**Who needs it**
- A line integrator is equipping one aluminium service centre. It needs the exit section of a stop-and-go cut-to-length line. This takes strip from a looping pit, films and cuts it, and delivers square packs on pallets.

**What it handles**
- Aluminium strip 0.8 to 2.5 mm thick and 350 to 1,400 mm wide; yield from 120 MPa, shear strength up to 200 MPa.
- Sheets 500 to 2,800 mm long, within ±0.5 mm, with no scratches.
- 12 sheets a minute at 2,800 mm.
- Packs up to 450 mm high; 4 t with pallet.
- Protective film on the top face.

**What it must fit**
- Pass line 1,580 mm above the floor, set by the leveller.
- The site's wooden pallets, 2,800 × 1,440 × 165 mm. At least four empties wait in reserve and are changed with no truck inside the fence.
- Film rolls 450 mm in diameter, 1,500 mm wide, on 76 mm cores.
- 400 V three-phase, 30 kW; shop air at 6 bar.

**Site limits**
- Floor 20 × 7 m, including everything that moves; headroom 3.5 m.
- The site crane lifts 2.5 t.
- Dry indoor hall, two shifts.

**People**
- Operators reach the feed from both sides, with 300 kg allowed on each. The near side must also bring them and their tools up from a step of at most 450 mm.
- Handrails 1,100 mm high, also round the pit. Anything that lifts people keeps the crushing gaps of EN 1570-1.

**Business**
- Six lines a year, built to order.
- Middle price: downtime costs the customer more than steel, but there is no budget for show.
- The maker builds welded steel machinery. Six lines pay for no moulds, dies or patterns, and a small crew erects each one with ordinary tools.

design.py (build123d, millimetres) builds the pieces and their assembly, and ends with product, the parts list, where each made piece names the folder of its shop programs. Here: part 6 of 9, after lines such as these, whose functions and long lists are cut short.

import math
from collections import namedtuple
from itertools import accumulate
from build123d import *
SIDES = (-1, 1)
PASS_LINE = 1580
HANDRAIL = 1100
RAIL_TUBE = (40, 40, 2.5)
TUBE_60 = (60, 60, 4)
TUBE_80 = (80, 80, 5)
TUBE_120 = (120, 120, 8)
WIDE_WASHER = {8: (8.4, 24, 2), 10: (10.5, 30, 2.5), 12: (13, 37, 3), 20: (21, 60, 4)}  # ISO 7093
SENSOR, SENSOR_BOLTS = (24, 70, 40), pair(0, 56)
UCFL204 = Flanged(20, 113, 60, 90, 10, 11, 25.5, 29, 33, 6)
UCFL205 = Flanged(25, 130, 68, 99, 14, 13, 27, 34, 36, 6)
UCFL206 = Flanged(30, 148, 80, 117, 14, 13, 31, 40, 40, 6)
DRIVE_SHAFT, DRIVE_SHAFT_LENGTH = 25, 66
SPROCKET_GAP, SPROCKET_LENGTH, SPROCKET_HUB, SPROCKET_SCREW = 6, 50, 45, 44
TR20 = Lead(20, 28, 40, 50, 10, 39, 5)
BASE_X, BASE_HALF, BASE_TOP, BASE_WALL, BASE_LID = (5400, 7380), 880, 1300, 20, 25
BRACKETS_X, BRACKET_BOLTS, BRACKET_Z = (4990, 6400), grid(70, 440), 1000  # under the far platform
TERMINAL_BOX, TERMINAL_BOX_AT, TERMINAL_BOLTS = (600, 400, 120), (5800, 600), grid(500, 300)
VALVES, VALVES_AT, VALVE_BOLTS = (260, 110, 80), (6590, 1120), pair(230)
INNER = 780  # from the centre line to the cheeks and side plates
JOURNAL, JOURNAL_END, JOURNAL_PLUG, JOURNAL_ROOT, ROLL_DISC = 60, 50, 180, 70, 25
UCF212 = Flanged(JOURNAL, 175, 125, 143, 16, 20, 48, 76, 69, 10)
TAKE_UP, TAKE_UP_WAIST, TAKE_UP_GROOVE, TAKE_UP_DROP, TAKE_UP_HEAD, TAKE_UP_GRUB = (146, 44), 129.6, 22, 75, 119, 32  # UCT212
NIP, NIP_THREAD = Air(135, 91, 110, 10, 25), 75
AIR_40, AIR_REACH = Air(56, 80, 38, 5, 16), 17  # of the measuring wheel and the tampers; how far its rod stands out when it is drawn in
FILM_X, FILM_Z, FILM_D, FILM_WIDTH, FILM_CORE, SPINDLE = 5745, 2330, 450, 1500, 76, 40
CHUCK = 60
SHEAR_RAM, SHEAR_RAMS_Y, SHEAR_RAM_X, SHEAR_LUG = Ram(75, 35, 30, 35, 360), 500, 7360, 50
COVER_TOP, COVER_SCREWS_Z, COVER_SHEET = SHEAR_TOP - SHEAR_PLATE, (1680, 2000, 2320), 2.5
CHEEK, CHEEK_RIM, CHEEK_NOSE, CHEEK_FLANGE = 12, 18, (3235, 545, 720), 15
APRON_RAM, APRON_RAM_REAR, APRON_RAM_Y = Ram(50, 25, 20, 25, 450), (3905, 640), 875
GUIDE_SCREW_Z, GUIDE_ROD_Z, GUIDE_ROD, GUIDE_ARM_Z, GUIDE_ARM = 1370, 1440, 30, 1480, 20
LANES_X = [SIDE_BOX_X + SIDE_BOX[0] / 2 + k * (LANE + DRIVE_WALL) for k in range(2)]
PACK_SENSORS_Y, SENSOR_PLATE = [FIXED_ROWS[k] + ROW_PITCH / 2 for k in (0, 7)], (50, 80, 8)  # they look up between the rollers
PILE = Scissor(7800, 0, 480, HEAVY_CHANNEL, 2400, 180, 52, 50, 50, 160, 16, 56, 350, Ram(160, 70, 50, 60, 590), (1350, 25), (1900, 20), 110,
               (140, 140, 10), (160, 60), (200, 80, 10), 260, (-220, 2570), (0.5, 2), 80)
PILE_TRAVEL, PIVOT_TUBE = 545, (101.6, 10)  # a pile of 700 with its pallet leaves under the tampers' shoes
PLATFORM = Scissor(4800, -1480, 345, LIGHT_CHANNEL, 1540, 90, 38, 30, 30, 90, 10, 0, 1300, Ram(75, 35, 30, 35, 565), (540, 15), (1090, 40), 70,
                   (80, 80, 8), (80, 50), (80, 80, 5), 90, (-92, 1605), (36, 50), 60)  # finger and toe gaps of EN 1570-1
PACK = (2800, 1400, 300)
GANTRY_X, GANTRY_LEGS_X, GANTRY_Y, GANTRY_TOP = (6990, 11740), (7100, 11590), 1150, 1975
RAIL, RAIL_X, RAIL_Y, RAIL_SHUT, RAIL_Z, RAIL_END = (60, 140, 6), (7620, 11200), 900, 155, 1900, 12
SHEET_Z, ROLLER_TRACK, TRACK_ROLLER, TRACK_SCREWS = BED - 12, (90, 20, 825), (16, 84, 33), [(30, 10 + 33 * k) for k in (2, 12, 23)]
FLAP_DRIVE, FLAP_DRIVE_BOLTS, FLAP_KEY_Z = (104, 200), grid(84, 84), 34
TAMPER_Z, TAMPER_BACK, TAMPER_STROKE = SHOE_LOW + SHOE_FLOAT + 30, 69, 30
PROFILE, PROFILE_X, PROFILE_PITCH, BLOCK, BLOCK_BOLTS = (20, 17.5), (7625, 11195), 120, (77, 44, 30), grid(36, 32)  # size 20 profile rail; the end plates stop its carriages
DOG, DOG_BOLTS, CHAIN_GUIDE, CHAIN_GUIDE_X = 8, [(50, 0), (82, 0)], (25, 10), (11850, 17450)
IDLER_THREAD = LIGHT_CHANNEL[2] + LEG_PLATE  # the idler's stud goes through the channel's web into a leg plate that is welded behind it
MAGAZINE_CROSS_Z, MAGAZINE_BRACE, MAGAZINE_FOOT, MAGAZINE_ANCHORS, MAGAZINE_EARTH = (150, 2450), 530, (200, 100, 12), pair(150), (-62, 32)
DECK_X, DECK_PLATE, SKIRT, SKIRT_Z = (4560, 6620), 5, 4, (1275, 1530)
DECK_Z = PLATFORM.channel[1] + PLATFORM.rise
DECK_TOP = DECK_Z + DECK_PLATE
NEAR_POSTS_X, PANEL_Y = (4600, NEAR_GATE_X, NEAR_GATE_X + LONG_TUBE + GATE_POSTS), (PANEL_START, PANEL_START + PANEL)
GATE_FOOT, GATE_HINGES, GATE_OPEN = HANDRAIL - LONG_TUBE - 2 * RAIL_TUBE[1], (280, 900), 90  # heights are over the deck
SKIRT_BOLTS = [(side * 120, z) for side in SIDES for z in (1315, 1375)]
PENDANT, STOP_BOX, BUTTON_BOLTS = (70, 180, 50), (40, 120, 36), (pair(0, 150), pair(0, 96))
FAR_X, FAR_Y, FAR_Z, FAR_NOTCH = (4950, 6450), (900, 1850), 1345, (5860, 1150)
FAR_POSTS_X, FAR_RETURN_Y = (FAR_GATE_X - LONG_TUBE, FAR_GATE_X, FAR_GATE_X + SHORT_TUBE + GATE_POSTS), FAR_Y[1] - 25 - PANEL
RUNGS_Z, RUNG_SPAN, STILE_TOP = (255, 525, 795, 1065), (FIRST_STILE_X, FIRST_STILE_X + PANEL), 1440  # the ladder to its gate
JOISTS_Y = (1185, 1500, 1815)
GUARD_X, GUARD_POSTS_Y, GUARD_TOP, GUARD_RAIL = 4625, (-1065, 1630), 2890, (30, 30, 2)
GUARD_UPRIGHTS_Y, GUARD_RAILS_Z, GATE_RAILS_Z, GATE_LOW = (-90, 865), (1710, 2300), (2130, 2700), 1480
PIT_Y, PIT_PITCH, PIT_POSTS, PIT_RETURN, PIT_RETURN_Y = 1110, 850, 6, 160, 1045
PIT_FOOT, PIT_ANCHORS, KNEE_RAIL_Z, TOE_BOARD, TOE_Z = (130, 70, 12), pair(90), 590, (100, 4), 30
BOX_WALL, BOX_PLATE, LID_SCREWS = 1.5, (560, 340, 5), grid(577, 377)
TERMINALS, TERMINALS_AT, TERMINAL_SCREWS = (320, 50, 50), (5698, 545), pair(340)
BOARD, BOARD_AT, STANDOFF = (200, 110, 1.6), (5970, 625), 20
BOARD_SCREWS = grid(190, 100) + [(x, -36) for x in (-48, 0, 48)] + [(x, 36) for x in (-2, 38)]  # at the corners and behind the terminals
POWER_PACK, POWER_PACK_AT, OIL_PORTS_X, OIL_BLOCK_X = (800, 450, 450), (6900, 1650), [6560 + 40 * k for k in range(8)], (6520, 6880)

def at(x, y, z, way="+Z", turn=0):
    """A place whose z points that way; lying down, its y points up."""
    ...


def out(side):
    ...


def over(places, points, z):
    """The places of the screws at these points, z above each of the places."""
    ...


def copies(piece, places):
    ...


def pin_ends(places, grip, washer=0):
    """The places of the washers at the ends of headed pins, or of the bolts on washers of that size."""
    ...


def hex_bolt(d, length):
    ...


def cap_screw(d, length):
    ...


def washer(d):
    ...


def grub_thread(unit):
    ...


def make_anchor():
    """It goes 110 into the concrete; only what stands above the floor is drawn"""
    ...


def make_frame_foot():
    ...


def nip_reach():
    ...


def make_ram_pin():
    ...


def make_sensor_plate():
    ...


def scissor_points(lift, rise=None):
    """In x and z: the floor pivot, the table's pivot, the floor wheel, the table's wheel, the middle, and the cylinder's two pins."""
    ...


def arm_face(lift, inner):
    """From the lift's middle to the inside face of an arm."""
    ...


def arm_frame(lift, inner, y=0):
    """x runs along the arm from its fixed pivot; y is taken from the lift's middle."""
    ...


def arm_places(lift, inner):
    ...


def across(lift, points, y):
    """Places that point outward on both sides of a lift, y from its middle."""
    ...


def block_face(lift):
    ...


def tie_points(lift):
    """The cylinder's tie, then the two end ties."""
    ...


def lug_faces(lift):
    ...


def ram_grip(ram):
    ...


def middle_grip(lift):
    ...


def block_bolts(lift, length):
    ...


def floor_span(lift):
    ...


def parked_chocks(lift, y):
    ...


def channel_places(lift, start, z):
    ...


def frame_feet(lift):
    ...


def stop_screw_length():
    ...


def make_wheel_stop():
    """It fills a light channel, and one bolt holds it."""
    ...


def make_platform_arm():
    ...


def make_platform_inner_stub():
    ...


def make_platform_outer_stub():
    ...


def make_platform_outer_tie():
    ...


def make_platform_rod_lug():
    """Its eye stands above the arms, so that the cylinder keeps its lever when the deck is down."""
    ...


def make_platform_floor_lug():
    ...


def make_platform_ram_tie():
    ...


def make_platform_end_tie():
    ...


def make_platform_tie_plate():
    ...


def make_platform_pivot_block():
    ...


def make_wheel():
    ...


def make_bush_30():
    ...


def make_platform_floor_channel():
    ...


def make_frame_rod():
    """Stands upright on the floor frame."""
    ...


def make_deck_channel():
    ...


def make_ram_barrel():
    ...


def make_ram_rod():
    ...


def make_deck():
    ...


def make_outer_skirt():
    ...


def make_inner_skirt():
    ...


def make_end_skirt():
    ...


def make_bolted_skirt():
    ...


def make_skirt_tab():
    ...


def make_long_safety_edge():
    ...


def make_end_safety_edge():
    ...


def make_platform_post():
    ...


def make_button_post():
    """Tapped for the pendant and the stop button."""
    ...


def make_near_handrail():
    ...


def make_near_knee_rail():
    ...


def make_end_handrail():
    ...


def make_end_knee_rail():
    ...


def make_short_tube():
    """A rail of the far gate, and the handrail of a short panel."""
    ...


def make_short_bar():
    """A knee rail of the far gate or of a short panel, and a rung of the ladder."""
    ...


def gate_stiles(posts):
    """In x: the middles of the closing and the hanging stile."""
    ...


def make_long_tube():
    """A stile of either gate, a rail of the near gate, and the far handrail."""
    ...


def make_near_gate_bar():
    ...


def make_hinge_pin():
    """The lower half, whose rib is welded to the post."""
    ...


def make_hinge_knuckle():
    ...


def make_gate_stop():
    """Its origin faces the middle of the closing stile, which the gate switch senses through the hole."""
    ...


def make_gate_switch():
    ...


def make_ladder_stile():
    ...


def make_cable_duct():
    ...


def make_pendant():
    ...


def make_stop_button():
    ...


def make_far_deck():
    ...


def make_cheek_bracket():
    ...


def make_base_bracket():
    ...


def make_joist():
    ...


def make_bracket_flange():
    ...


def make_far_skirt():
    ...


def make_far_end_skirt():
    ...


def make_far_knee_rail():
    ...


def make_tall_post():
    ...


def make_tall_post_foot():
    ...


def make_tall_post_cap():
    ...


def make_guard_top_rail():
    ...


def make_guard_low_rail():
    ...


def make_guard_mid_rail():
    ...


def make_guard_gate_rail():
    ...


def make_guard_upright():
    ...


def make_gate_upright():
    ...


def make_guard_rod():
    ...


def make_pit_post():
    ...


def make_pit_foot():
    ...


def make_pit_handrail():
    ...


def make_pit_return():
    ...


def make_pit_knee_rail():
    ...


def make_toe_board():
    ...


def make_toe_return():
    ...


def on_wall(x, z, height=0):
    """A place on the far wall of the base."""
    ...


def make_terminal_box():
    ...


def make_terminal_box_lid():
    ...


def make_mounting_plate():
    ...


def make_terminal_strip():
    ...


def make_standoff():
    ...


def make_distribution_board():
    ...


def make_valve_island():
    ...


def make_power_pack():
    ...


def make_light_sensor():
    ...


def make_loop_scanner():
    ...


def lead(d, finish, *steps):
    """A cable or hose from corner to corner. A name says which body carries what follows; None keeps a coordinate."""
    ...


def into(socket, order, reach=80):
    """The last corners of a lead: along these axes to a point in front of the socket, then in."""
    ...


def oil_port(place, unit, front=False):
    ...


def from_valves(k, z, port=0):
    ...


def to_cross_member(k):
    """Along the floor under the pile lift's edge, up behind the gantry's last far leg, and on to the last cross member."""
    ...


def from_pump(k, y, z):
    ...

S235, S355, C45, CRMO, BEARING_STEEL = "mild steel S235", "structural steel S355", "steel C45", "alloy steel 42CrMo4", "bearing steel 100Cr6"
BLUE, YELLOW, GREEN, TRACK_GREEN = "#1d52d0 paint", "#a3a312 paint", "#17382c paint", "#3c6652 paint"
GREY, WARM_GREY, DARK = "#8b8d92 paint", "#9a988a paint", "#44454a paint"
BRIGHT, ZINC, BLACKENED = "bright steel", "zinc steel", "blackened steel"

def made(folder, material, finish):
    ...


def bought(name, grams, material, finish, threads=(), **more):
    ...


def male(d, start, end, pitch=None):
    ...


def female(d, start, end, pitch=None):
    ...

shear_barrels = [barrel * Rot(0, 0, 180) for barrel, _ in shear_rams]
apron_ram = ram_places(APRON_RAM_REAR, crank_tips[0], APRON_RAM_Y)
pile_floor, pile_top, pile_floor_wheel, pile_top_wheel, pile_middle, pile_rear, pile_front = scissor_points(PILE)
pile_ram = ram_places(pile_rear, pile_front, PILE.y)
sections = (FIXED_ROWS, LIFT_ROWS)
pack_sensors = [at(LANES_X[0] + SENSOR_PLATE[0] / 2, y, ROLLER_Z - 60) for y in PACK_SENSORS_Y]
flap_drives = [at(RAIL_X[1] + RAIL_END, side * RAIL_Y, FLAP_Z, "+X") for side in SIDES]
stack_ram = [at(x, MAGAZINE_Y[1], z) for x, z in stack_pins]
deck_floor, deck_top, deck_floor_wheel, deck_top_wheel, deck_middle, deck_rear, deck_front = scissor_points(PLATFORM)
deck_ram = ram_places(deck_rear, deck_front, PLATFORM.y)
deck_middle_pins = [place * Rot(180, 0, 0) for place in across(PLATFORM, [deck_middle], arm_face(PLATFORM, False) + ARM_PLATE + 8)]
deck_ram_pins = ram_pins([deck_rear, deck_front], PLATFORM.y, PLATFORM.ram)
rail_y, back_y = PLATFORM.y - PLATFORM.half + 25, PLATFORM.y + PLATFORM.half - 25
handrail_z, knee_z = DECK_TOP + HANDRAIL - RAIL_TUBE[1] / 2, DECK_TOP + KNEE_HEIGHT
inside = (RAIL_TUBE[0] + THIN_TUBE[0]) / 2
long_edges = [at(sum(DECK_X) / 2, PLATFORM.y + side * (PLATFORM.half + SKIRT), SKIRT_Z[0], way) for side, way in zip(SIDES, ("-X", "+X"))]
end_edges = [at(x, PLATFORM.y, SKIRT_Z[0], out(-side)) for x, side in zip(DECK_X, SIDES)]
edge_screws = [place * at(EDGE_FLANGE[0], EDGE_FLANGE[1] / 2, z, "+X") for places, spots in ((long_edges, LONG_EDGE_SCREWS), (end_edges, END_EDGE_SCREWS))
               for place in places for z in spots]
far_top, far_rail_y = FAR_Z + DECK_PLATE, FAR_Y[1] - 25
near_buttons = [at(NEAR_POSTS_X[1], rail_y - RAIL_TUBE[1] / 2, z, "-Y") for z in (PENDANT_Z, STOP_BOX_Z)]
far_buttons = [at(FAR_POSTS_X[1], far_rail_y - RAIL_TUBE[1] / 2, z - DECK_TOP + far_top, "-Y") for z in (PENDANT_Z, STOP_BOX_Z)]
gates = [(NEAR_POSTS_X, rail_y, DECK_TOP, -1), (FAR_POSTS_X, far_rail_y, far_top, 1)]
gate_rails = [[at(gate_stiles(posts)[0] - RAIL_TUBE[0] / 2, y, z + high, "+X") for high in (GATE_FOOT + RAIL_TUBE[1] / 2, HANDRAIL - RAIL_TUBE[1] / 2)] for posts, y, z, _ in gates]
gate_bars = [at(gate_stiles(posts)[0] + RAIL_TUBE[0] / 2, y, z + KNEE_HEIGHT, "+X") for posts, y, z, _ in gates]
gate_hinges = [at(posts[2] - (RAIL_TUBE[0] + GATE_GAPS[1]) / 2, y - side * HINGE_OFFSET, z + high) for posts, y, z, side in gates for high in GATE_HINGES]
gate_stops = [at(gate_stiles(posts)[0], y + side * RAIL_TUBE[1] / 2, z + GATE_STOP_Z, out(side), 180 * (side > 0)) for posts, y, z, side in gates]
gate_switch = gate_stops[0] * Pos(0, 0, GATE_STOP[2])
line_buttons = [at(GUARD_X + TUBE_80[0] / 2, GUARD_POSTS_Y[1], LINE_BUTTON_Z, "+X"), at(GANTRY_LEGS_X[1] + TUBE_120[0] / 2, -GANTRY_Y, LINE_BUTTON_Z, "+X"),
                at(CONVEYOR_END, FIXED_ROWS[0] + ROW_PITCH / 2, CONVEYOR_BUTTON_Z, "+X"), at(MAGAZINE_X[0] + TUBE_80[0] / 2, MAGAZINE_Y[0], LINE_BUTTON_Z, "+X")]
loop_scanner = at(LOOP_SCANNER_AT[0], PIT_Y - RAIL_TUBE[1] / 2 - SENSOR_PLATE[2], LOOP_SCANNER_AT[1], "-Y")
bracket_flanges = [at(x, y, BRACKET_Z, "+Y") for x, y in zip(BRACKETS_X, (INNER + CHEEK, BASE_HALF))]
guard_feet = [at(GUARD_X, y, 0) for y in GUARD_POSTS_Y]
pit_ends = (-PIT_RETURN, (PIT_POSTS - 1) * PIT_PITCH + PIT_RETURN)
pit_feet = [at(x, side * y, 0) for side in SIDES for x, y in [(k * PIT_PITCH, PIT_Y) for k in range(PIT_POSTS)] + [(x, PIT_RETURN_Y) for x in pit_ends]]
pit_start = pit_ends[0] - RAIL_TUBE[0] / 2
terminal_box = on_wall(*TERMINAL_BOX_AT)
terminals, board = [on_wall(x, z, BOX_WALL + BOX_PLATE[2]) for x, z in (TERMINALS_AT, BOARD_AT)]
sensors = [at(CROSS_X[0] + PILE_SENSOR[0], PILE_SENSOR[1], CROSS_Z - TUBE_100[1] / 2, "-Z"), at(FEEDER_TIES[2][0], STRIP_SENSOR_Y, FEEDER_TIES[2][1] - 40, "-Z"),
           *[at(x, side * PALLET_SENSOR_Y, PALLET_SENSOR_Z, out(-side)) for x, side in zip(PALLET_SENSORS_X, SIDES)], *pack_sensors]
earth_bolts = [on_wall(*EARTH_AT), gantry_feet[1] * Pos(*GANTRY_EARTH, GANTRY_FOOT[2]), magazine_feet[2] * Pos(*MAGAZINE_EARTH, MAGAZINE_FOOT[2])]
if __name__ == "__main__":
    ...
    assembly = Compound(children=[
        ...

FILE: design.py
        *copies(make_platform_rod_lug(), [arm_frame(PLATFORM, True, y) * Pos(PLATFORM.front[0] + PLATFORM.reach, 0, 0) * Rot(0, 0, 180) for y in lug_faces(PLATFORM)]),  # Platform rod lug
        *copies(make_platform_inner_stub(), across(PLATFORM, [deck_floor, deck_top_wheel], arm_face(PLATFORM, True))),  # Platform inner stub
        *copies(make_bush_30(), across(PLATFORM, [deck_middle], arm_face(PLATFORM, True))),  # Bush 30
        *copies(make_platform_arm(), arm_places(PLATFORM, False)),  # Platform arm
        arm_frame(PLATFORM, False, arm_face(PLATFORM, False)) * Pos(PLATFORM.length - 200, 0, 0) * make_platform_outer_tie(),  # Platform outer tie-1
        *copies(make_platform_outer_stub(), across(PLATFORM, [deck_top, deck_floor_wheel], arm_face(PLATFORM, False))),  # Platform outer stub
        *copies(make_bush_30(), across(PLATFORM, [deck_middle], arm_face(PLATFORM, False) + 1)),  # Bush 30
        *copies(make_ram_pin(), deck_middle_pins),  # Ram pin
        *copies(washer(12), pin_ends(deck_middle_pins, middle_grip(PLATFORM))),  # Washer M12
        *copies(hex_bolt(12, 25), pin_ends(deck_middle_pins, middle_grip(PLATFORM), 12)),  # Bolt M12x25
        *copies(make_platform_pivot_block(), across(PLATFORM, [deck_floor, deck_top], block_face(PLATFORM))),  # Platform pivot block
        *copies(make_wheel(), across(PLATFORM, [deck_floor_wheel, deck_top_wheel], block_face(PLATFORM))),  # Wheel
        *copies(make_bush_30(), across(PLATFORM, [deck_floor, deck_top, deck_floor_wheel, deck_top_wheel], block_face(PLATFORM))),  # Bush 30
        at(tie_points(PLATFORM)[0][0], PLATFORM.y + block_face(PLATFORM), deck_floor[1], "-Y") * make_platform_ram_tie(),  # Platform ram tie-1
        *copies(make_platform_end_tie(), [at(x, PLATFORM.y + block_face(PLATFORM), z, "-Y") for x, z in tie_points(PLATFORM)[1:]]),  # Platform end tie
        *copies(make_platform_tie_plate(), across(PLATFORM, tie_points(PLATFORM), block_face(PLATFORM))),  # Platform tie plate
        *copies(make_platform_floor_lug(), [at(deck_rear[0] - PLATFORM.reach, PLATFORM.y + y, deck_floor[1], "-Y") for y in lug_faces(PLATFORM)]),  # Platform floor lug
        at(tie_points(PLATFORM)[2][0], PLATFORM.y + 100, deck_floor[1] + PLATFORM.end_tie[1] / 2) * make_frame_rod(),  # Frame rod-1
        *copies(make_platform_floor_channel(), channel_places(PLATFORM, floor_span(PLATFORM)[0], deck_floor[1])),  # Platform floor channel
        *copies(make_frame_foot(), frame_feet(PLATFORM)),  # Frame foot
        *copies(make_wheel_stop(), parked_chocks(PLATFORM, block_face(PLATFORM))),  # Wheel stop
        *copies(hex_bolt(10, 25), parked_chocks(PLATFORM, PLATFORM.half)),  # Bolt M10x25
        *copies(hex_bolt(10, 25), over(across(PLATFORM, tie_points(PLATFORM), PLATFORM.half), block_bolts(PLATFORM, PLATFORM.tie_plate), 0)),  # Bolt M10x25
        *copies(hex_bolt(10, 25), over(across(PLATFORM, [deck_floor], PLATFORM.half), block_bolts(PLATFORM, PLATFORM.block), 0)),  # Bolt M10x25
        deck_ram[0] * make_ram_barrel(),  # Ram barrel-2
        deck_ram[1] * make_ram_rod(),  # Ram rod-2
        *copies(make_ram_pin(), deck_ram_pins),  # Ram pin
        *copies(washer(12), pin_ends(deck_ram_pins, ram_grip(PLATFORM.ram))),  # Washer M12
        *copies(hex_bolt(12, 25), pin_ends(deck_ram_pins, ram_grip(PLATFORM.ram), 12)),  # Bolt M12x25
        at(DECK_X[0] + SKIRT, PLATFORM.y, DECK_Z) * make_deck(),  # Deck-1
        *copies(make_deck_channel(), channel_places(PLATFORM, DECK_X[0] + SKIRT + 12, deck_top[1])),  # Deck channel
        at(DECK_X[0] + SKIRT, PLATFORM.y - PLATFORM.half, SKIRT_Z[0], "-Y") * make_outer_skirt(),  # Outer skirt-1
        at(DECK_X[0] + SKIRT, PLATFORM.y + PLATFORM.half + SKIRT, SKIRT_Z[0], "-Y") * make_inner_skirt(),  # Inner skirt-1
        at(DECK_X[1] - SKIRT, PLATFORM.y, SKIRT_Z[0], "+X") * make_end_skirt(),  # End skirt-1
        *copies(make_skirt_tab(), [at(DECK_X[0] + SKIRT, PLATFORM.y + y, DECK_Z, "+X") for y, _ in SKIRT_BOLTS[::2]]),  # Skirt tab
        at(NEAR_POSTS_X[0], rail_y, DECK_TOP) * make_platform_post(),  # Platform post-1
        *copies(make_platform_post(), [at(NEAR_POSTS_X[2], y, DECK_TOP) for y in (rail_y, back_y)] + [at(NEAR_POSTS_X[0], y, DECK_TOP) for y in PANEL_Y]),  # Platform post
        at(NEAR_POSTS_X[1], rail_y, DECK_TOP) * make_button_post(),  # Button post-1
        at(NEAR_POSTS_X[0] - RAIL_TUBE[0] / 2, rail_y, handrail_z, "+X") * make_near_handrail(),  # Near handrail-1
        at(NEAR_POSTS_X[0] - RAIL_TUBE[0] / 2, rail_y + inside, knee_z, "+X") * make_near_knee_rail(),  # Near knee rail-1
        at(NEAR_POSTS_X[2], rail_y - RAIL_TUBE[0] / 2, handrail_z, "+Y") * make_end_handrail(),  # End handrail-1
        at(NEAR_POSTS_X[2], back_y - RAIL_TUBE[0] / 2, knee_z, "-Y") * make_end_knee_rail(),  # End knee rail-1
        at(NEAR_POSTS_X[0], PANEL_Y[0] - RAIL_TUBE[0] / 2, handrail_z, "+Y") * make_short_tube(),  # Short tube-1
        *copies(make_short_bar(), [at(NEAR_POSTS_X[0], PANEL_Y[0] + RAIL_TUBE[0] / 2, z, "+Y") for z in (knee_z, DECK_TOP + 180)]),  # Short bar
        at(NEAR_POSTS_X[2] - 5, rail_y - RAIL_TUBE[1] / 2 - 10, SKIRT_Z[1] + 10) * make_cable_duct(),  # Cable duct-1
        *copies(hex_bolt(10, 25), over(across(PLATFORM, [deck_top], PLATFORM.half), block_bolts(PLATFORM, PLATFORM.block), 0)),  # Bolt M10x25
        at(DECK_X[0], PLATFORM.y, SKIRT_Z[0], "+X") * make_bolted_skirt(),  # Bolted skirt-1
        *copies(hex_bolt(8, 16), [at(DECK_X[0], PLATFORM.y + y, z, "-X") for y, z in SKIRT_BOLTS]),  # Bolt M8x16
        *copies(make_long_safety_edge(), long_edges),  # Long safety edge
        *copies(make_end_safety_edge(), end_edges),  # End safety edge
        *copies(cap_screw(4, 8), edge_screws),  # Cap screw M4x8
        *copies(make_anchor(), frame_feet(PLATFORM)),  # Anchor
        # Fixed platform
        at(FAR_X[0], 0, FAR_Z) * make_far_deck(),  # Far deck-1
        at(BRACKETS_X[0] - 3, INNER + CHEEK + 12, FAR_Z, "+X") * make_cheek_bracket(),  # Cheek bracket-1
        at(BRACKETS_X[1] - 3, BASE_HALF + 12, FAR_Z, "+X") * make_base_bracket(),  # Base bracket-1
        *copies(make_joist(), [at(BRACKETS_X[0] + 3, y, FAR_Z - TUBE_60[1] / 2, "+X") for y in JOISTS_Y]),  # Joist
        *copies(make_bracket_flange(), bracket_flanges),  # Bracket flange
        at(FAR_X[0], FAR_Y[1] + SKIRT, FAR_Z, "-Y") * make_far_skirt(),  # Far skirt-1
        *copies(make_far_end_skirt(), [at(x, 0, FAR_Z, "+X") for x in (FAR_X[0] - SKIRT, FAR_X[1])]),  # Far end skirt
        at(FAR_POSTS_X[0], far_rail_y, far_top) * make_platform_post(),  # Platform post-6
        *copies(make_platform_post(), [at(FAR_POSTS_X[2], far_rail_y, far_top)] + [at(x, FAR_RETURN_Y, far_top) for x in FAR_POSTS_X[::2]]),  # Platform post
        at(FAR_POSTS_X[1], far_rail_y, far_top) * make_button_post(),  # Button post-2
        at(FAR_POSTS_X[0] + RAIL_TUBE[0] / 2, far_rail_y, handrail_z - DECK_TOP + far_top, "+X") * make_long_tube(),  # Long tube-1
        at(FAR_POSTS_X[0] + RAIL_TUBE[0] / 2, far_rail_y, knee_z - DECK_TOP + far_top, "+X") * make_far_knee_rail(),  # Far knee rail-1
        *copies(make_short_tube(), [at(FAR_POSTS_X[k], FAR_RETURN_Y - RAIL_TUBE[0] / 2, handrail_z - DECK_TOP + far_top, "+Y") for k in (0, 2)]),  # Short tube
        *copies(make_short_bar(), [at(FAR_POSTS_X[k], FAR_RETURN_Y + RAIL_TUBE[0] / 2, knee_z - DECK_TOP + far_top, "+Y") for k in (0, 2)]),  # Short bar
        *copies(hex_bolt(12, 25), over(bracket_flanges, BRACKET_BOLTS, 12)),  # Bolt M12x25
        *copies(make_ladder_stile(), [at(x, FAR_Y[1] + SKIRT + RAIL_TUBE[1] / 2, 0) for x in RUNG_SPAN]),  # Ladder stile
        *copies(make_short_bar(), [at(RUNG_SPAN[0] + RAIL_TUBE[0] / 2, FAR_Y[1] + SKIRT + RAIL_TUBE[1] / 2, z, "+X") for z in RUNGS_Z]),  # Short bar

        # Gates and buttons of both platforms
        *copies(make_long_tube(), [at(x, y, z + GATE_FOOT + RAIL_TUBE[1]) for posts, y, z, _ in gates for x in gate_stiles(posts)]),  # Long tube
        *copies(make_long_tube(), gate_rails[0]),  # Long tube
        *copies(make_short_tube(), gate_rails[1]),  # Short tube
        gate_bars[0] * make_near_gate_bar(),  # Near gate bar-1
        gate_bars[1] * make_short_bar(),  # Short bar-9
        *copies(make_hinge_pin(), gate_hinges),  # Hinge pin
        *copies(make_hinge_knuckle(), gate_hinges),  # Hinge knuckle
        *copies(make_gate_stop(), gate_stops),  # Gate stop
        gate_switch * make_gate_switch(),  # Gate switch-1
        *copies(cap_screw(4, 12), over([gate_switch], SENSOR_BOLTS, 6)),  # Cap screw M4x12
        *copies(make_pendant(), [near_buttons[0], far_buttons[0]]),  # Pendant
        *copies(make_stop_button(), [near_buttons[1], far_buttons[1]]),  # Stop button
        *copies(cap_screw(4, 8), [place * Pos(u, v, 4) for buttons in (near_buttons, far_buttons) for place, bolts in zip(buttons, BUTTON_BOLTS) for u, v in bolts]),  # Cap screw M4x8
        # Guard and pit railings
        at(GUARD_X, GUARD_POSTS_Y[0] + TUBE_80[0] / 2, GUARD_TOP - 40 + GUARD_RAIL[1] / 2, "+Y") * make_guard_top_rail(),  # Guard top rail-1
        *copies(make_tall_post(), over(guard_feet, [(0, 0)], MAGAZINE_FOOT[2])),  # Tall post
        *copies(make_tall_post_foot(), guard_feet),  # Tall post foot
        *copies(make_tall_post_cap(), over(guard_feet, [(0, 0)], GUARD_TOP)),  # Tall post cap
        at(GUARD_X, GUARD_UPRIGHTS_Y[1], GATE_LOW) * make_gate_upright(),  # Gate upright-1
        at(GUARD_X, GUARD_POSTS_Y[0] + TUBE_80[0] / 2, GUARD_RAILS_Z[0], "+Y") * make_guard_low_rail(),  # Guard low rail-1
        at(GUARD_X, GUARD_UPRIGHTS_Y[0], GUARD_RAILS_Z[0] + GUARD_RAIL[1] / 2) * make_guard_upright(),  # Guard upright-1
        *copies(make_guard_mid_rail(), [at(GUARD_X, GUARD_UPRIGHTS_Y[0] + side * RAIL_TUBE[0] / 2, GUARD_RAILS_Z[1], out(side)) for side in SIDES]),  # Guard mid rail
        *copies(make_guard_gate_rail(), [at(GUARD_X, GUARD_UPRIGHTS_Y[1] + RAIL_TUBE[0] / 2, z, "+Y") for z in GATE_RAILS_Z]),  # Guard gate rail
        at(GUARD_X, GUARD_UPRIGHTS_Y[1], GUARD_TOP - 40 + GUARD_RAIL[1]) * make_guard_rod(),  # Guard rod-1
        *copies(make_anchor(), over(guard_feet, MAGAZINE_ANCHORS, 0)),  # Anchor
        *copies(make_pit_handrail(), [at(pit_start, side * PIT_Y, HANDRAIL - RAIL_TUBE[1] / 2, "+X") for side in SIDES]),  # Pit handrail
        *copies(make_pit_return(), [at(x, side * (PIT_Y - RAIL_TUBE[0] / 2), HANDRAIL - RAIL_TUBE[1] / 2, out(-side)) for side in SIDES for x in pit_ends]),  # Pit return
        *copies(make_pit_post(), over(pit_feet, [(0, 0)], PIT_FOOT[2])),  # Pit post
        *copies(make_pit_foot(), pit_feet),  # Pit foot
        *copies(make_pit_knee_rail(), [at(pit_start, side * (PIT_Y - inside), KNEE_RAIL_Z, "+X") for side in SIDES]),  # Pit knee rail
        *copies(make_toe_board(), [at(pit_start, side * (PIT_Y + (RAIL_TUBE[0] + TOE_BOARD[1]) / 2), TOE_Z + TOE_BOARD[0] / 2, "+X") for side in SIDES]),  # Toe board
        *copies(make_toe_return(), [at(x + k * (RAIL_TUBE[0] + TOE_BOARD[1]) / 2, side * (PIT_RETURN_Y - RAIL_TUBE[0] / 2), TOE_Z + TOE_BOARD[0] / 2, out(side)) for side in SIDES for x, k in zip(pit_ends, SIDES)]),  # Toe return
        *copies(make_anchor(), over(pit_feet, PIT_ANCHORS, 0)),  # Anchor
        # Electrics, air and oil
        terminal_box * make_terminal_box(),  # Terminal box-1
        terminal_box * Pos(0, 0, BOX_WALL) * make_mounting_plate(),  # Mounting plate-1
        terminals * make_terminal_strip(),  # Terminal strip-1
        *copies(cap_screw(4, 8), over([terminals], TERMINAL_SCREWS, 4)),  # Cap screw M4x8
        *copies(make_standoff(), over([board], BOARD_SCREWS, 0)),  # Standoff
        board * Pos(0, 0, STANDOFF) * make_distribution_board(),  # Distribution board-1
        *copies(cap_screw(4, 8), over([board], BOARD_SCREWS, STANDOFF + BOARD[2])),  # Cap screw M4x8
        *copies(cap_screw(8, 20), over([terminal_box], TERMINAL_BOLTS, BOX_WALL + BOX_PLATE[2])),  # Cap screw M8x20
        terminal_box * Pos(0, 0, TERMINAL_BOX[2]) * make_terminal_box_lid(),  # Terminal box lid-1
        *copies(cap_screw(6, 12), over([terminal_box], LID_SCREWS, TERMINAL_BOX[2] + 2)),  # Cap screw M6x12
        on_wall(*VALVES_AT) * make_valve_island(),  # Valve island-1
        *copies(cap_screw(6, 25), over([on_wall(*VALVES_AT)], VALVE_BOLTS, 15)),  # Cap screw M6x25
        *copies(washer(8), earth_bolts),  # Washer M8
        *copies(hex_bolt(8, 12), over(earth_bolts, [(0, 0)], WIDE_WASHER[8][2])),  # Bolt M8x12
        at(*POWER_PACK_AT, 0) * make_power_pack(),  # Power pack-1
        *copies(make_light_sensor(), sensors),  # Light sensor
        *copies(make_sensor_plate(), over(pack_sensors, [(0, 0)], -SENSOR_PLATE[2])),  # Sensor plate
        loop_scanner * Pos(0, 0, -SENSOR_PLATE[2]) * make_sensor_plate(),  # Sensor plate-3
        loop_scanner * make_loop_scanner(),  # Loop scanner-1
        *copies(cap_screw(4, 12), over([*sensors, loop_scanner], SENSOR_BOLTS, 6)),  # Cap screw M4x12
        *copies(make_stop_button(), line_buttons),  # Stop button
        *copies(cap_screw(4, 8), over(line_buttons, BUTTON_BOLTS[1], 4)),  # Cap screw M4x8
    ])

    stacking_stroke = math.dist(*scissor_points(PILE, PILE.rise + PILE_TRAVEL - PACK[2])[5:]) - math.dist(pile_rear, pile_front)
    last_rollers = list(accumulate(len(rows) for rows in sections for _ in LANES_X))
    MOTOR_LEAD, SIGNAL_LEAD, EARTH_WIRE = (14, "#5b5e62 rubber"), (7, "#5b5e62 rubber"), (6, "#9fb02a plastic")
    AIR_LINE, OIL_HOSE = (8, "#2a56b8 plastic"), (16, "black rubber")
    behind_leg, behind_beam = GANTRY_Y + TUBE_120[0] / 2 + 15, GANTRY_TOP - TUBE_120[1] - 10
    past_base, tamper_lane = BASE_X[1] + 45, RAIL_Y + TAMPER_BACK + 46
    line_socket = (TERMINAL_BOX_AT[0] - TERMINAL_BOX[0] / 2 + BOX_WALL, BASE_HALF + TERMINAL_BOX[2] / 2)
    earth_lugs = [tuple((place * Pos(0, 11, WIDE_WASHER[8][2])).position) for place in earth_bolts]
    oil_block = at(OIL_BLOCK_X[0], 1485, POWER_PACK[2] + 70, "-X")
    island = on_wall(*VALVES_AT) * at(0, -VALVES[1] / 2, 40, "-Y")
    flap_lines = [lead(*AIR_LINE, *from_valves(4 + k, 1230 + 30 * k), (None, 1005 - 24 * k, None), (6850, None, None), (None, None, 110), *to_cross_member(k + 1), (None, side * 480, None),
                       (RAIL_X[1] + 60, None, 1940), body, *into(place * at(0, FLAP_DRIVE[0] / 2 - 4, 48, "+Y"), "y", 107))
                  for k, (side, body, place) in enumerate(zip(SIDES, ("stacker rails", "far rail"), flap_drives))]
    shear_hoses = [lead(*OIL_HOSE, *from_pump(k, 1350, 1500 + 30 * k), (6950 - 25 * k, None, None), (None, 1000, None), (None, None, PASS_LINE + 10), (None, 820 - 22 * k, None), (7275, None, None),
                        *[(None, None, COVER_TOP - 50)] * (k == 2), *into(oil_port(shear_barrels[k < 2], SHEAR_RAM, k == 1), "yz" if k == 2 else "zy", 35)) for k in range(3)]
    apron_hoses = [lead(*OIL_HOSE, *from_pump(3 + k, 1380 - 20 * k, 8), (4800 - 20 * k, None, None), (None, 920 + 20 * k, None), (4000, None, None), (3900, APRON_RAM_Y + 45 + 20 * k, 350),
                        "apron barrel", *into(oil_port(apron_ram[0], APRON_RAM, k), "x")) for k in range(2)]
    lift_hoses = [lead(*OIL_HOSE, *from_pump(5, 1340, 8), (5200, None, None), (None, -1000, None), (None, None, 115), (None, PLATFORM.y, None),
                       "platform barrel", *into(oil_port(deck_ram[0], PLATFORM.ram), "", 50)),
                  lead(*OIL_HOSE, *from_pump(6, 1320, 130), (past_base, None, None), (None, 200, None), (9000, None, None), (None, None, 260),
                       "lift barrel", *into(oil_port(pile_ram[0], PILE.ram), "y")),
                  lead(*OIL_HOSE, *from_pump(7, 1300, 8), (past_base + 150, None, None), (None, 720, None), (11790, None, None), (None, 140, None), (15700, None, None),
                       *into(oil_port(stack_ram[0], PLATFORM.ram), "yxz"))]
    product = {
        "name": "Cut-to-length line with gantry stacker",
        "yearly": 6,
        "pieces": {
            "Base top": made("base_top", S235, BLUE),
            "Base side": made("base_side", S235, BLUE),
            "Base end": made("base_end", S235, BLUE),
            "Base rib": made("base_rib", S235, BLUE),
            "Anchor lug": made("anchor_lug", S235, BLUE),
            "Anchor": bought("resin anchor M12 x 160 with nut and washer", 49, "steel", ZINC),
            "Feeder side": made("feeder_side", S235, BLUE),
            "Feeder sole": made("feeder_sole", S235, BLUE),
            "Feeder tie": made("feeder_tie", S235, BLUE),
            "Pass table": made("pass_table", S235, BLUE),
            "Table liner": bought("phenolic cotton laminate 1 thick, 375 x 1500", 760, "phenolic laminate", "#1d52d0 plastic"),
            "Ledge": made("ledge", S235, BLUE),
            "Ledge gusset": made("ledge_gusset", S235, BLUE),
            "Measure shelf": made("measure_shelf", S235, BLUE),
            "Length encoder": bought("measuring wheel 500 mm with 24 V encoder, 10000 pulses, on its bracket", 750, "aluminium", DARK),
            "Measuring wheel": bought("measuring wheel 500 mm with 24 V encoder, 10000 pulses, on its bracket", 450, "aluminium", "anodised aluminium"),
            "Idler": bought("conveyor roller 40 x 1540 on two 6003 bearings, axle tapped M8", 2300, "steel", "#d4d6da paint"),
            "Idler axle": bought("conveyor roller 40 x 1540 on two 6003 bearings, axle tapped M8", 2700, "steel", BRIGHT, [female(8, (0, 0, side * INNER), (0, 0, side * (INNER - 22))) for side in SIDES]),
            "Roll tube": made("roll_tube", S355, BRIGHT),
            "Roll disc": made("roll_disc", S355, BRIGHT),
            "Gear journal": made("gear_journal", S355, BRIGHT),
            "Drive journal": made("drive_journal", S355, BRIGHT),
            "Plain journal": made("plain_journal", S355, BRIGHT),
            "Roll cover": bought("polyurethane roll cover 1500 long, 85 Shore A, bonded on and ground to 200", 11500, "TPU", "#34343a rubber"),
            "Take up housing": bought("take-up bearing unit UCT212", 4000, "cast iron", DARK),
            "Take up ring": bought("take-up bearing unit UCT212", 850, BEARING_STEEL, BRIGHT, [female(10, (0, UCF212.rim / 2, TAKE_UP_GRUB), (0, JOURNAL / 2, TAKE_UP_GRUB))]),
            "Set screw M10x10": {"bought": "ISO4026 M10x10"},
            "Bearing 60 housing": bought("flanged bearing unit UCF212", 3300, "cast iron", DARK),
            "Bearing 60 ring": bought("flanged bearing unit UCF212", 850, BEARING_STEEL, BRIGHT, grub_thread(UCF212)),
            "Bolt M16x40": {"bought": "ISO4017 M16x40"},
            "Tower cap": made("tower_cap", S235, BLUE),
            "Bolt M10x40": {"bought": "ISO4017 M10x40"},
            "Nip cylinder": bought("short-stroke air cylinder 125 x 5, rod thread M20 x 75, 7360 N at 6 bar", 3300, "aluminium", "anodised aluminium"),
            "Nip rod": bought("short-stroke air cylinder 125 x 5, rod thread M20 x 75, 7360 N at 6 bar", 600, "steel", "chrome", [male(20, (0, 0, -nip_reach()), (0, 0, -nip_reach() - NIP_THREAD))]),
            "Nut M20": {"bought": "ISO4032 M20"},
            "Cap screw M10x110": {"bought": "ISO4762 M10x110"},
            "Roll key": bought("parallel key DIN 6885 A 14 x 9 x 40", 36, "steel", BRIGHT),
            "Drive key": bought("parallel key DIN 6885 A 14 x 9 x 125", 120, "steel", BRIGHT),
            "Roll gear": made("roll_gear", C45, BLACKENED),
            "Servo spacer": made("servo_spacer", S235, ZINC),
            "Feed servo": bought("AC servo 400 V 11 kW with resolver and brake, on a 10:1 bevel gearbox, 680 N m", 92000, "cast iron", DARK),
            "Feed servo sleeve": bought("AC servo 400 V 11 kW with resolver and brake, on a 10:1 bevel gearbox, 680 N m", 4000, "steel", BRIGHT),
            "Bolt M16x130": {"bought": "ISO4017 M16x130"},
            "Journal cap": made("journal_cap", S235, ZINC),
            "Bolt M16x30": {"bought": "ISO4017 M16x30"},
            "Guard stud": bought("threaded stud M8 x 32", 10, "steel", ZINC, [male(8, (0, 0, -16), (0, 0, 16))]),
            "Guard post": made("guard_post", S235, ZINC),
            "Guard face": made("guard_face", S235, DARK),
            "Guard rim": made("guard_rim", S235, DARK),
            "Bolt M8x16": {"bought": "ISO4017 M8x16"},
            "Stand side": made("stand_side", S235, WARM_GREY),
            "Stand cross bar": made("stand_cross_bar", S235, WARM_GREY),
            "Stand inner side": made("stand_inner_side", S235, WARM_GREY),
            "Stand leg": made("stand_leg", S235, WARM_GREY),
            "Stand foot": made("stand_foot", S235, WARM_GREY),
            "Stand gusset": made("stand_gusset", S235, WARM_GREY),
            "Pedestal": made("pedestal", S235, WARM_GREY),
            "Pedestal cap": made("pedestal_cap", S235, WARM_GREY),
            "Brake bracket": made("brake_bracket", S235, WARM_GREY),
            "Bolt M10x25": {"bought": "ISO4017 M10x25"},
            "Film spindle": made("film_spindle", C45, BRIGHT),

            "Film roll": bought("roll of protective film 450 x 1500 on a 76 mm core", 213000, "LDPE", "#b5c2a3 plastic", prop=True),
            "Core chuck": bought("expanding core chuck 76, square bore 40, 100 N m", 2900, "steel", ZINC, [female(10, (0, 47.5, CHUCK + 15), (0, SPINDLE / 2, CHUCK + 15))]),
            "Safety chuck": bought("pair of foot-mounted safety chucks for a 40 square, 4 kN, 180 N m, one with a keyed shaft end 25", 2400, "cast iron", GREY),
            "Safety chuck head": bought("pair of foot-mounted safety chucks for a 40 square, 4 kN, 180 N m, one with a keyed shaft end 25", 3200, "steel", BRIGHT),
            "Braked chuck head": bought("pair of foot-mounted safety chucks for a 40 square, 4 kN, 180 N m, one with a keyed shaft end 25", 3700, "steel", BRIGHT),
            "Film brake": bought("ventilated air disc brake 3 to 150 N m, 0.5 kW of slip, bore 25, with proportional valve 24 V 0.2 A and turn counter", 8500, "steel", GREY),
            "Film brake rotor": bought("ventilated air disc brake 3 to 150 N m, 0.5 kW of slip, bore 25, with proportional valve 24 V 0.2 A and turn counter", 1400, "steel", BRIGHT),
            "Shear side": made("shear_side", S235, GREY),
            "Lower beam": made("lower_beam", S355, GREY),
            "Beam box": made("beam_box", S355, GREY),
            "Blade seat": made("blade_seat", S235, GREY),
            "Entry plate": made("entry_plate", S235, BLUE),
            "Guide lip": made("guide_lip", S235, "#77777f paint"),
            "Shear sole": made("shear_sole", S235, GREY),
            "Shear crown": made("shear_crown", S235, "#b9c3d2 paint"),
            "Crown rib": made("crown_rib", S235, GREY),
            "Ram lug": made("ram_lug", S235, GREY),
            "Blade": made("blade", "tool steel O1", "ground steel"),
            "Cap screw M12x35": {"bought": "ISO4762 M12x35"},
            "Gib": made("gib", "phosphor bronze", "bronze"),
            "Cap screw M12x45": {"bought": "ISO4762 M12x45"},
            "Ram plate": made("ram_plate", S355, GREY),
            "Ram shelf": made("ram_shelf", S355, GREY),
            "Ram floor": made("ram_floor", S355, GREY),
            "Face bar": made("face_bar", S355, GREY),
            "Blade shim": bought("laminated steel shim 0.5, leaves of 0.05, 518 x 98", 195, "steel", BRIGHT),
            "Grease nipple": bought("grease nipple DIN 71412 A M6", 3, "steel", ZINC, [male(6, (0, 0, 0), (0, 0, -6))]),
            "Ram rib": made("ram_rib", S235, GREY),
            "Hold down bar": made("hold_down_bar", S235, GREY),
            "Hold down rod": made("hold_down_rod", S235, BRIGHT),
            "Hold down pad": bought("polyurethane strip 40 x 8, 90 Shore A", 560, "TPU", "#c88a2a rubber"),
            "Hold down spring": made("hold_down_spring", "spring steel", BLACKENED),
            "Washer M12": bought("large washer ISO 7093 M12", 22, "steel", ZINC),
            "Bolt M12x25": {"bought": "ISO4017 M12x25"},
            "Bolt M14x25": bought("hexagon bolt ISO 4017 M14 x 25, 8.8", 52, "steel", ZINC, [male(14, (0, 0, 0), (0, 0, -25))]),
            "Dowel": bought("dowel pin ISO 8734 10 m6 x 40", 24, BEARING_STEEL, BRIGHT),
            "Shear barrel": bought("hydraulic cylinder 63/35 x 100, eyes for 30 mm pins, 180 bar, with two end switches", 5200, "steel", DARK),
            "Shear rod": bought("hydraulic cylinder 63/35 x 100, eyes for 30 mm pins, 180 bar, with two end switches", 3400, "steel", "chrome"),
            "Ram pin": made("ram_pin", CRMO, BLACKENED),
            "Exit cover": made("exit_cover", S235, "#77777f paint"),
            "Entry cover": made("entry_cover", S235, "#77777f paint"),
            "Cover grip": made("cover_grip", S235, "#a9a6a4 paint"),
            "Cap screw M6x12": {"bought": "ISO4762 M6x12"},
            "Lifting eye": bought("eye bolt DIN 580 M24", 870, "steel", ZINC, [male(24, (0, 0, 0), (0, 0, -36))]),
            "Table wall": made("table_wall", S235, BLUE),
            "Table foot": made("table_foot", S235, BLUE),
            "Cheek": made("cheek", S235, BLUE),
            "Cheek flange": made("cheek_flange", S235, BLUE),
            "Ladder bar": made("ladder_bar", S235, GREY),
            "Cheek stud": made("cheek_stud", S355, BLUE),
            "Guide rod": made("guide_rod", "hardened shaft steel", "chrome"),
            "Guide block": made("guide_block", "phosphor bronze", "bronze"),
            "Guide nut": bought("lead screw Tr20 x 4, right and left hand, with two bronze nuts", 190, "bronze", "bronze"),
            "Cap screw M5x20": {"bought": "ISO4762 M5x20"},
            "Guide arm": made("guide_arm", S235, "#c4c8d0 paint"),
            "Cap screw M8x35": {"bought": "ISO4762 M8x35"},
            "Guide stud": bought("hardened guide roller 50 x 130 on an M16 stud, two needle bearings", 380, "steel", BRIGHT, [male(16, (0, 0, 0), (0, 0, -GUIDE_ARM))]),
            "Guide roller": bought("hardened guide roller 50 x 130 on an M16 stud, two needle bearings", 1500, "steel", BRIGHT),
            "Guide screw": bought("lead screw Tr20 x 4, right and left hand, with two bronze nuts", 3900, "steel", BRIGHT),
            "Bearing 20 housing": bought("oval flanged bearing unit UCFL204", 380, "cast iron", DARK),
            "Bearing 20 ring": bought("oval flanged bearing unit UCFL204", 70, BEARING_STEEL, BRIGHT, grub_thread(UCFL204)),
            "Set screw M6x6": {"bought": "ISO4026 M6x6"},
            "Handwheel": bought("disc handwheel DIN 950, 200, bore 20, with handle", 1300, "aluminium", DARK, [female(10, (0, 22, 12), (0, TR20.d / 2, 12))]),
            "Ladder rod": made("ladder_rod", S235, BRIGHT),
            "Bolt M8x25": {"bought": "ISO4017 M8x25"},
            "Apron shaft": made("apron_shaft", S355, BLUE),
            "Apron arm": made("apron_arm", S235, BLUE),
            "Apron rod": made("apron_rod", S235, "#8fa3d6 paint"),
            "Bearing 30 housing": bought("oval flanged bearing unit UCFL206", 780, "cast iron", BLUE),
            "Bearing 30 ring": bought("oval flanged bearing unit UCFL206", 140, BEARING_STEEL, BRIGHT, grub_thread(UCFL206)),
            "Apron crank": made("apron_crank", S355, BLUE),
            "Crank stud": made("crank_stud", S355, BLUE),
            "Apron barrel": bought("hydraulic cylinder 40/25 x 220, eyes for 20 mm pins, 180 bar, with holding valve and position sensor", 2600, "steel", DARK),
            "Apron ram rod": bought("hydraulic cylinder 40/25 x 220, eyes for 20 mm pins, 180 bar, with holding valve and position sensor", 1600, "steel", "chrome"),
            "Washer M8": bought("large washer ISO 7093 M8", 6, "steel", ZINC),
            "Lift arm": made("lift_arm", S355, BLUE),
            "Lift beam": made("lift_beam", S355, BLUE),
            "Lift pivot tube": made("lift_pivot_tube", S355, BLUE),
            "Lift rod lug": made("lift_rod_lug", S355, BLUE),
            "Lift inner stub": made("lift_inner_stub", S355, BLUE),
            "Lift outer tie": made("lift_outer_tie", S355, BLUE),
            "Lift outer stub": made("lift_outer_stub", S355, BLUE),
            "Lift middle pin": made("lift_middle_pin", CRMO, BLACKENED),
            "Lift pivot block": made("lift_pivot_block", S355, ZINC),
            "Lift wheel": made("lift_wheel", C45, BLACKENED),
            "Bush 50": bought("wrapped bronze bush 50 x 55 x 24, lined with PTFE, 140 MPa without grease", 87, "bronze", "bronze"),
            "Lift ram tie": made("lift_ram_tie", S355, BLUE),
            "Lift end tie": made("lift_end_tie", S355, BLUE),
            "Lift tie plate": made("lift_tie_plate", S235, BLUE),
            "Lift floor lug": made("lift_floor_lug", S355, BLUE),
            "Lift floor channel": made("lift_floor_channel", S355, BLUE),
            "Frame foot": made("frame_foot", S235, BLUE),
            "Lift barrel": bought("hydraulic cylinder 140/70 x 220, eyes for 50 mm pins, 180 bar, with hose-burst valve and position sensor", 42000, "steel", DARK),
            "Lift rod": bought("hydraulic cylinder 140/70 x 220, eyes for 50 mm pins, 180 bar, with hose-burst valve and position sensor", 21000, "steel", "chrome"),
            "Lift ram pin": made("lift_ram_pin", CRMO, BLACKENED),
            "Washer M20": bought("large washer ISO 7093 M20", 78, "steel", ZINC),
            "Bolt M20x40": {"bought": "ISO4017 M20x40"},
            "Lift table channel": made("lift_table_channel", S355, BLUE),
            "Table side": made("table_side", S235, BLUE),
            "Table web": made("table_web", S235, GREEN),
            "Conveyor bearer": made("conveyor_bearer", S235, BLUE),
            "Conveyor side": made("conveyor_side", S235, BLUE),
            "Side cap": made("side_cap", S235, BLUE),
            "Conveyor web": made("conveyor_web", S235, GREEN),
            "Casing end": made("casing_end", S235, GREEN),
            "Conveyor leg": made("conveyor_leg", S235, BLUE),
            "Middle leg": made("middle_leg", S235, GREEN),
            "Conveyor leg plate": made("conveyor_leg_plate", S235, BLUE),
            "Leg plate": made("leg_plate", S235, GREEN),
            "Levelling foot": bought("swivel levelling foot 90, M16 x 80", 440, "steel", ZINC),
            "Levelling spindle": bought("swivel levelling foot 90, M16 x 80", 170, "steel", ZINC, [male(16, (0, 0, 30), (0, 0, 100))]),
            "Roller motor": bought("geared motor 400 V 0.75 kW, 45:1, 210 N m, with brake and encoder", 26000, "cast iron", GREEN),
            "Roller motor shaft": bought("geared motor 400 V 0.75 kW, 45:1, 210 N m, with brake and encoder", 1900, "steel", BRIGHT),
            "Sprocket": bought("double sprocket 10B, 12 teeth, bore 25, keyway 8", 420, "steel", "blackened steel", [female(6, (0, SPROCKET_HUB / 2, SPROCKET_SCREW), (0, DRIVE_SHAFT / 2, SPROCKET_SCREW))]),
            "Set screw M6x10": {"bought": "ISO4026 M6x10"},
            "Exit roller": bought("conveyor roller 89 x 1800 on two 6205 bearings, double 10B sprocket", 13500, "steel", ZINC),
            "Exit roller core": bought("conveyor roller 89 x 1800 on two 6205 bearings, double 10B sprocket", 1400, "steel", BRIGHT),
            "Roller axle": made("roller_axle", S235, BRIGHT),
            "Short chain": bought("roller chain 10B-1, 36 pitches", 540, "steel", "blackened steel"),
            "Conveyor casing": made("conveyor_casing", S235, GREEN),
            "Table casing": made("table_casing", S235, GREY),
            "Conveyor chain cover": made("conveyor_chain_cover", S235, GREEN),
            "Table chain cover": made("table_chain_cover", S235, GREEN),
            "Cover tab": made("cover_tab", S235, GREEN),
            "Pallet ramp": made("pallet_ramp", S235, GREY),
            "Pallet guide": made("pallet_guide", S235, GREEN),
            "Pack stop": made("pack_stop", S235, GREEN),
            "Sensor plate": made("sensor_plate", S235, YELLOW),
            "Pallet": bought("wooden sheet pallet 2800 x 1440", 95000, "pine", "#b08d55 paint", prop=True),
            "Pack": bought("pack of aluminium sheets 2800 x 1400 x 300", 3175000, "aluminium", "#7d838c paint", prop=True),
            "Gantry beam": made("gantry_beam", S235, BLUE),
            "Gantry leg": made("gantry_leg", S235, BLUE),
            "Gantry foot": made("gantry_foot", S235, BLUE),
            "Beam cap": made("beam_cap", S235, BLUE),
            "Knee": made("knee", S235, BLUE),
            "Beam block": made("beam_block", S235, BLUE),
            "Bearing pad": made("bearing_pad", S235, BLUE),
            "Cross pad": made("cross_pad", S235, BLUE),
            "Width motor cheek": made("width_motor_cheek", S235, BLUE),
            "Width motor plate": made("width_motor_plate", S235, BLUE),
            "Cross member": made("cross_member", S235, BLUE),
            "Cross cap": made("cross_cap", S235, BLUE),
            "Cross riser": made("cross_riser", S235, BLUE),
            "Cross foot": made("cross_foot", S235, BLUE),
            "Shaft lug": made("shaft_lug", S235, DARK),
            "Slider": bought("housed linear ball bush SC40UU", 1650, "aluminium", DARK),
            "Rail shaft": bought("hardened and ground linear shaft 40 h6 x 2110, ends chamfered", 20800, "hardened shaft steel", BRIGHT),
            "Near rail": made("near_rail", S235, GREY),
            "Far rail": made("far_rail", S235, GREY),
            "Slider pad": made("slider_pad", S235, GREY),
            "Near head plate": made("near_head_plate", S235, GREY),
            "Near tail plate": made("near_tail_plate", S235, GREY),
            "Far head plate": made("far_head_plate", S235, GREY),
            "Far tail plate": made("far_tail_plate", S235, GREY),
            "Tamper hanger": made("tamper_hanger", S235, GREY),
            "Tamper plate": made("tamper_plate", S235, GREY),
            "Flap tube": made("flap_tube", S235, GREY),
            "Flap arm": made("flap_arm", S235, GREY),
            "Flap ledge": made("flap_ledge", S235, GREY),
            "Roller track": bought("roller track 90 x 20 x 825, polyamide rollers 16 at 33 pitch", 1100, "aluminium", GREY, [female(5, (u, 0, z), (u, ROLLER_TRACK[1] - 4, z)) for u, z in TRACK_SCREWS]),
            "Flap pivot": made("flap_pivot", S355, GREY),
            "Flap drive pivot": made("flap_drive_pivot", S355, GREY),
            "Flap key": bought("parallel key DIN 6885 A 8 x 7 x 40", 17, "steel", BRIGHT),
            "Bearing 25 housing": bought("oval flanged bearing unit UCFL205", 530, "cast iron", DARK),
            "Bearing 25 ring": bought("oval flanged bearing unit UCFL205", 86, BEARING_STEEL, BRIGHT, grub_thread(UCFL205)),
            "Flap actuator": bought("double-vane air actuator 90 degrees, 100 N m at 6 bar, hollow shaft 25, with two hydraulic shock absorbers of 70 J and two switches", 6900, "aluminium", "anodised aluminium"),
            "Flap actuator hub": bought("double-vane air actuator 90 degrees, 100 N m at 6 bar, hollow shaft 25, with two hydraulic shock absorbers of 70 J and two switches", 1150, "steel", BRIGHT),
            "Cap screw M8x20": {"bought": "ISO4762 M8x20"},
            "Washer M10": bought("large washer ISO 7093 M10", 12, "steel", ZINC),
            "Air cylinder": bought("short-stroke air cylinder 40 x 30, non-rotating, 750 N at 6 bar", 450, "aluminium", GREY),
            "Air rod": bought("short-stroke air cylinder 40 x 30, non-rotating, 750 N at 6 bar", 120, "steel", "chrome", [female(8, (0, 0, -AIR_REACH), (0, 0, 20 - AIR_REACH))]),
            "Cap screw M5x90": {"bought": "ISO4762 M5x90"},
            "Tamper bar": made("tamper_bar", S235, GREY),
            "Tamper shoe": made("tamper_shoe", S355, GREY),
            "Stop shoe": made("stop_shoe", S355, ZINC),
            "Shoe pin": bought("shoulder screw 8 x 4.5, thread M6", 8, "steel", BLACKENED, [male(6, (0, 0, 0), (0, 0, -9))]),
            "Profile rail": bought("profile rail 20, 3570 long, with two standard carriages of 17.8 kN", 7850, BEARING_STEEL, "ground steel"),
            "Profile carriage": bought("profile rail 20, 3570 long, with two standard carriages of 17.8 kN", 300, BEARING_STEEL, "ground steel", [female(5, (u, v, BLOCK[2]), (u, v, BLOCK[2] - 9)) for u, v in BLOCK_BOLTS]),
            "Stop hanger": made("stop_hanger", S235, DARK),
            "Stop face": made("stop_face", S235, DARK),
            "Stop nut lug": made("stop_nut_lug", S235, DARK),
            "Stop pad": bought("rubber plate 100 x 160 x 15, 60 Shore A", 300, "rubber NBR", "black rubber"),
            "Stop nut": bought("lead screw Tr40 x 14 P7, ends machined, with bronze nut", 900, "bronze", "bronze"),
            "Cap screw M6x25": {"bought": "ISO4762 M6x25"},
            "Stop screw": bought("lead screw Tr40 x 14 P7, ends machined, with bronze nut", 29500, "steel", "#77787c steel", [female(8, (0, 0, stop_screw_length()), (0, 0, stop_screw_length() - 20))]),
            "Right hand nut": bought("lead screw Tr30 x 6 right hand, ends machined, with bronze nut", 500, "bronze", "bronze"),
            "Left hand nut": bought("lead screw Tr30 x 6 left hand, ends machined, with bronze nut", 500, "bronze", "bronze"),
            "Cap screw M8x90": {"bought": "ISO4762 M8x90"},
            "Right hand screw": bought("lead screw Tr30 x 6 right hand, ends machined, with bronze nut", 5200, "steel", "#77787c steel"),
            "Coupling": made("coupling", C45, DARK),
            "Left hand screw": bought("lead screw Tr30 x 6 left hand, ends machined, with bronze nut", 6100, "steel", "#77787c steel"),
            "Spring pin": bought("spring pin ISO 8752 10 x 50", 18, "spring steel", BLACKENED),
            "Axis motor": bought("geared motor 400 V 1.5 kW, 12:1, 115 N m, with brake, absolute encoder and geared limit switch", 31000, "cast iron", GREY),
            "Axis motor shaft": bought("geared motor 400 V 1.5 kW, 12:1, 115 N m, with brake, absolute encoder and geared limit switch", 1900, "steel", BRIGHT),
            "Width chain": bought("roller chain 10B-1, 188 pitches", 2800, "steel", BLACKENED),
            "Chain guard": made("chain_guard", S235, GREY),
            "Chain guard end": made("chain_guard_end", S235, DARK),
            "Track rail": made("track_rail", S235, TRACK_GREEN),
            "Track tie": made("track_tie", S235, TRACK_GREEN),
            "Wear strip": made("wear_strip", S235, "#b4bcc4 paint"),
            "Track leg": made("track_leg", S235, TRACK_GREEN),
            "Track low tie": made("track_low_tie", S235, TRACK_GREEN),
            "Outrigger": made("outrigger", S235, GREY),
            "Fence bearer": made("fence_bearer", S235, GREY),
            "Fence post": made("fence_post", S235, GREY),
            "Fence": made("fence", S235, "#9a9c9e paint"),
            "Sensor arm": made("sensor_arm", S235, GREY),
            "Sensor post": made("sensor_post", S235, GREY),
            "Pusher motor plate": made("pusher_motor_plate", S235, TRACK_GREEN),
            "Pusher ram": made("pusher_ram", S235, GREY),
            "Pusher axle": made("pusher_axle", S355, GREY),
            "Pusher dog": made("pusher_dog", S235, GREY),
            "Pusher head": made("pusher_head", S235, GREY),
            "Pusher cheek": made("pusher_cheek", S235, GREY),
            "Chain guide": made("chain_guide", S235, TRACK_GREEN),
            "Chain anchor": bought("chain anchor 10B with two connecting pins and a tensioning screw, tapped M8", 200, "steel", BLACKENED, [female(8, (u, v, 0), (u, v, DOG)) for u, v in DOG_BOLTS]),
            "Pusher collar": made("pusher_collar", S235, GREY),
            "Pawl stud": made("pawl_stud", S355, GREY),
            "Pawl stop": bought("spring pin ISO 8752 8 x 30", 7, "spring steel", BLACKENED),
            "Pawl": made("pawl", S355, ZINC),
            "Wheel": made("wheel", C45, BLACKENED),
            "Bush 30": bought("wrapped bronze bush 30 x 34 x 24, lined with PTFE, 140 MPa without grease", 42, "bronze", "bronze"),
            "Wheel stop": made("wheel_stop", S235, ZINC),
            "Chain idler stud": bought("idler sprocket 10B, 12 teeth, on a ball bearing and stud", 400, "steel", BRIGHT, [male(16, (0, 0, 0), (0, 0, -IDLER_THREAD))]),
            "Chain idler": bought("idler sprocket 10B, 12 teeth, on a ball bearing and stud", 160, "steel", BLACKENED),
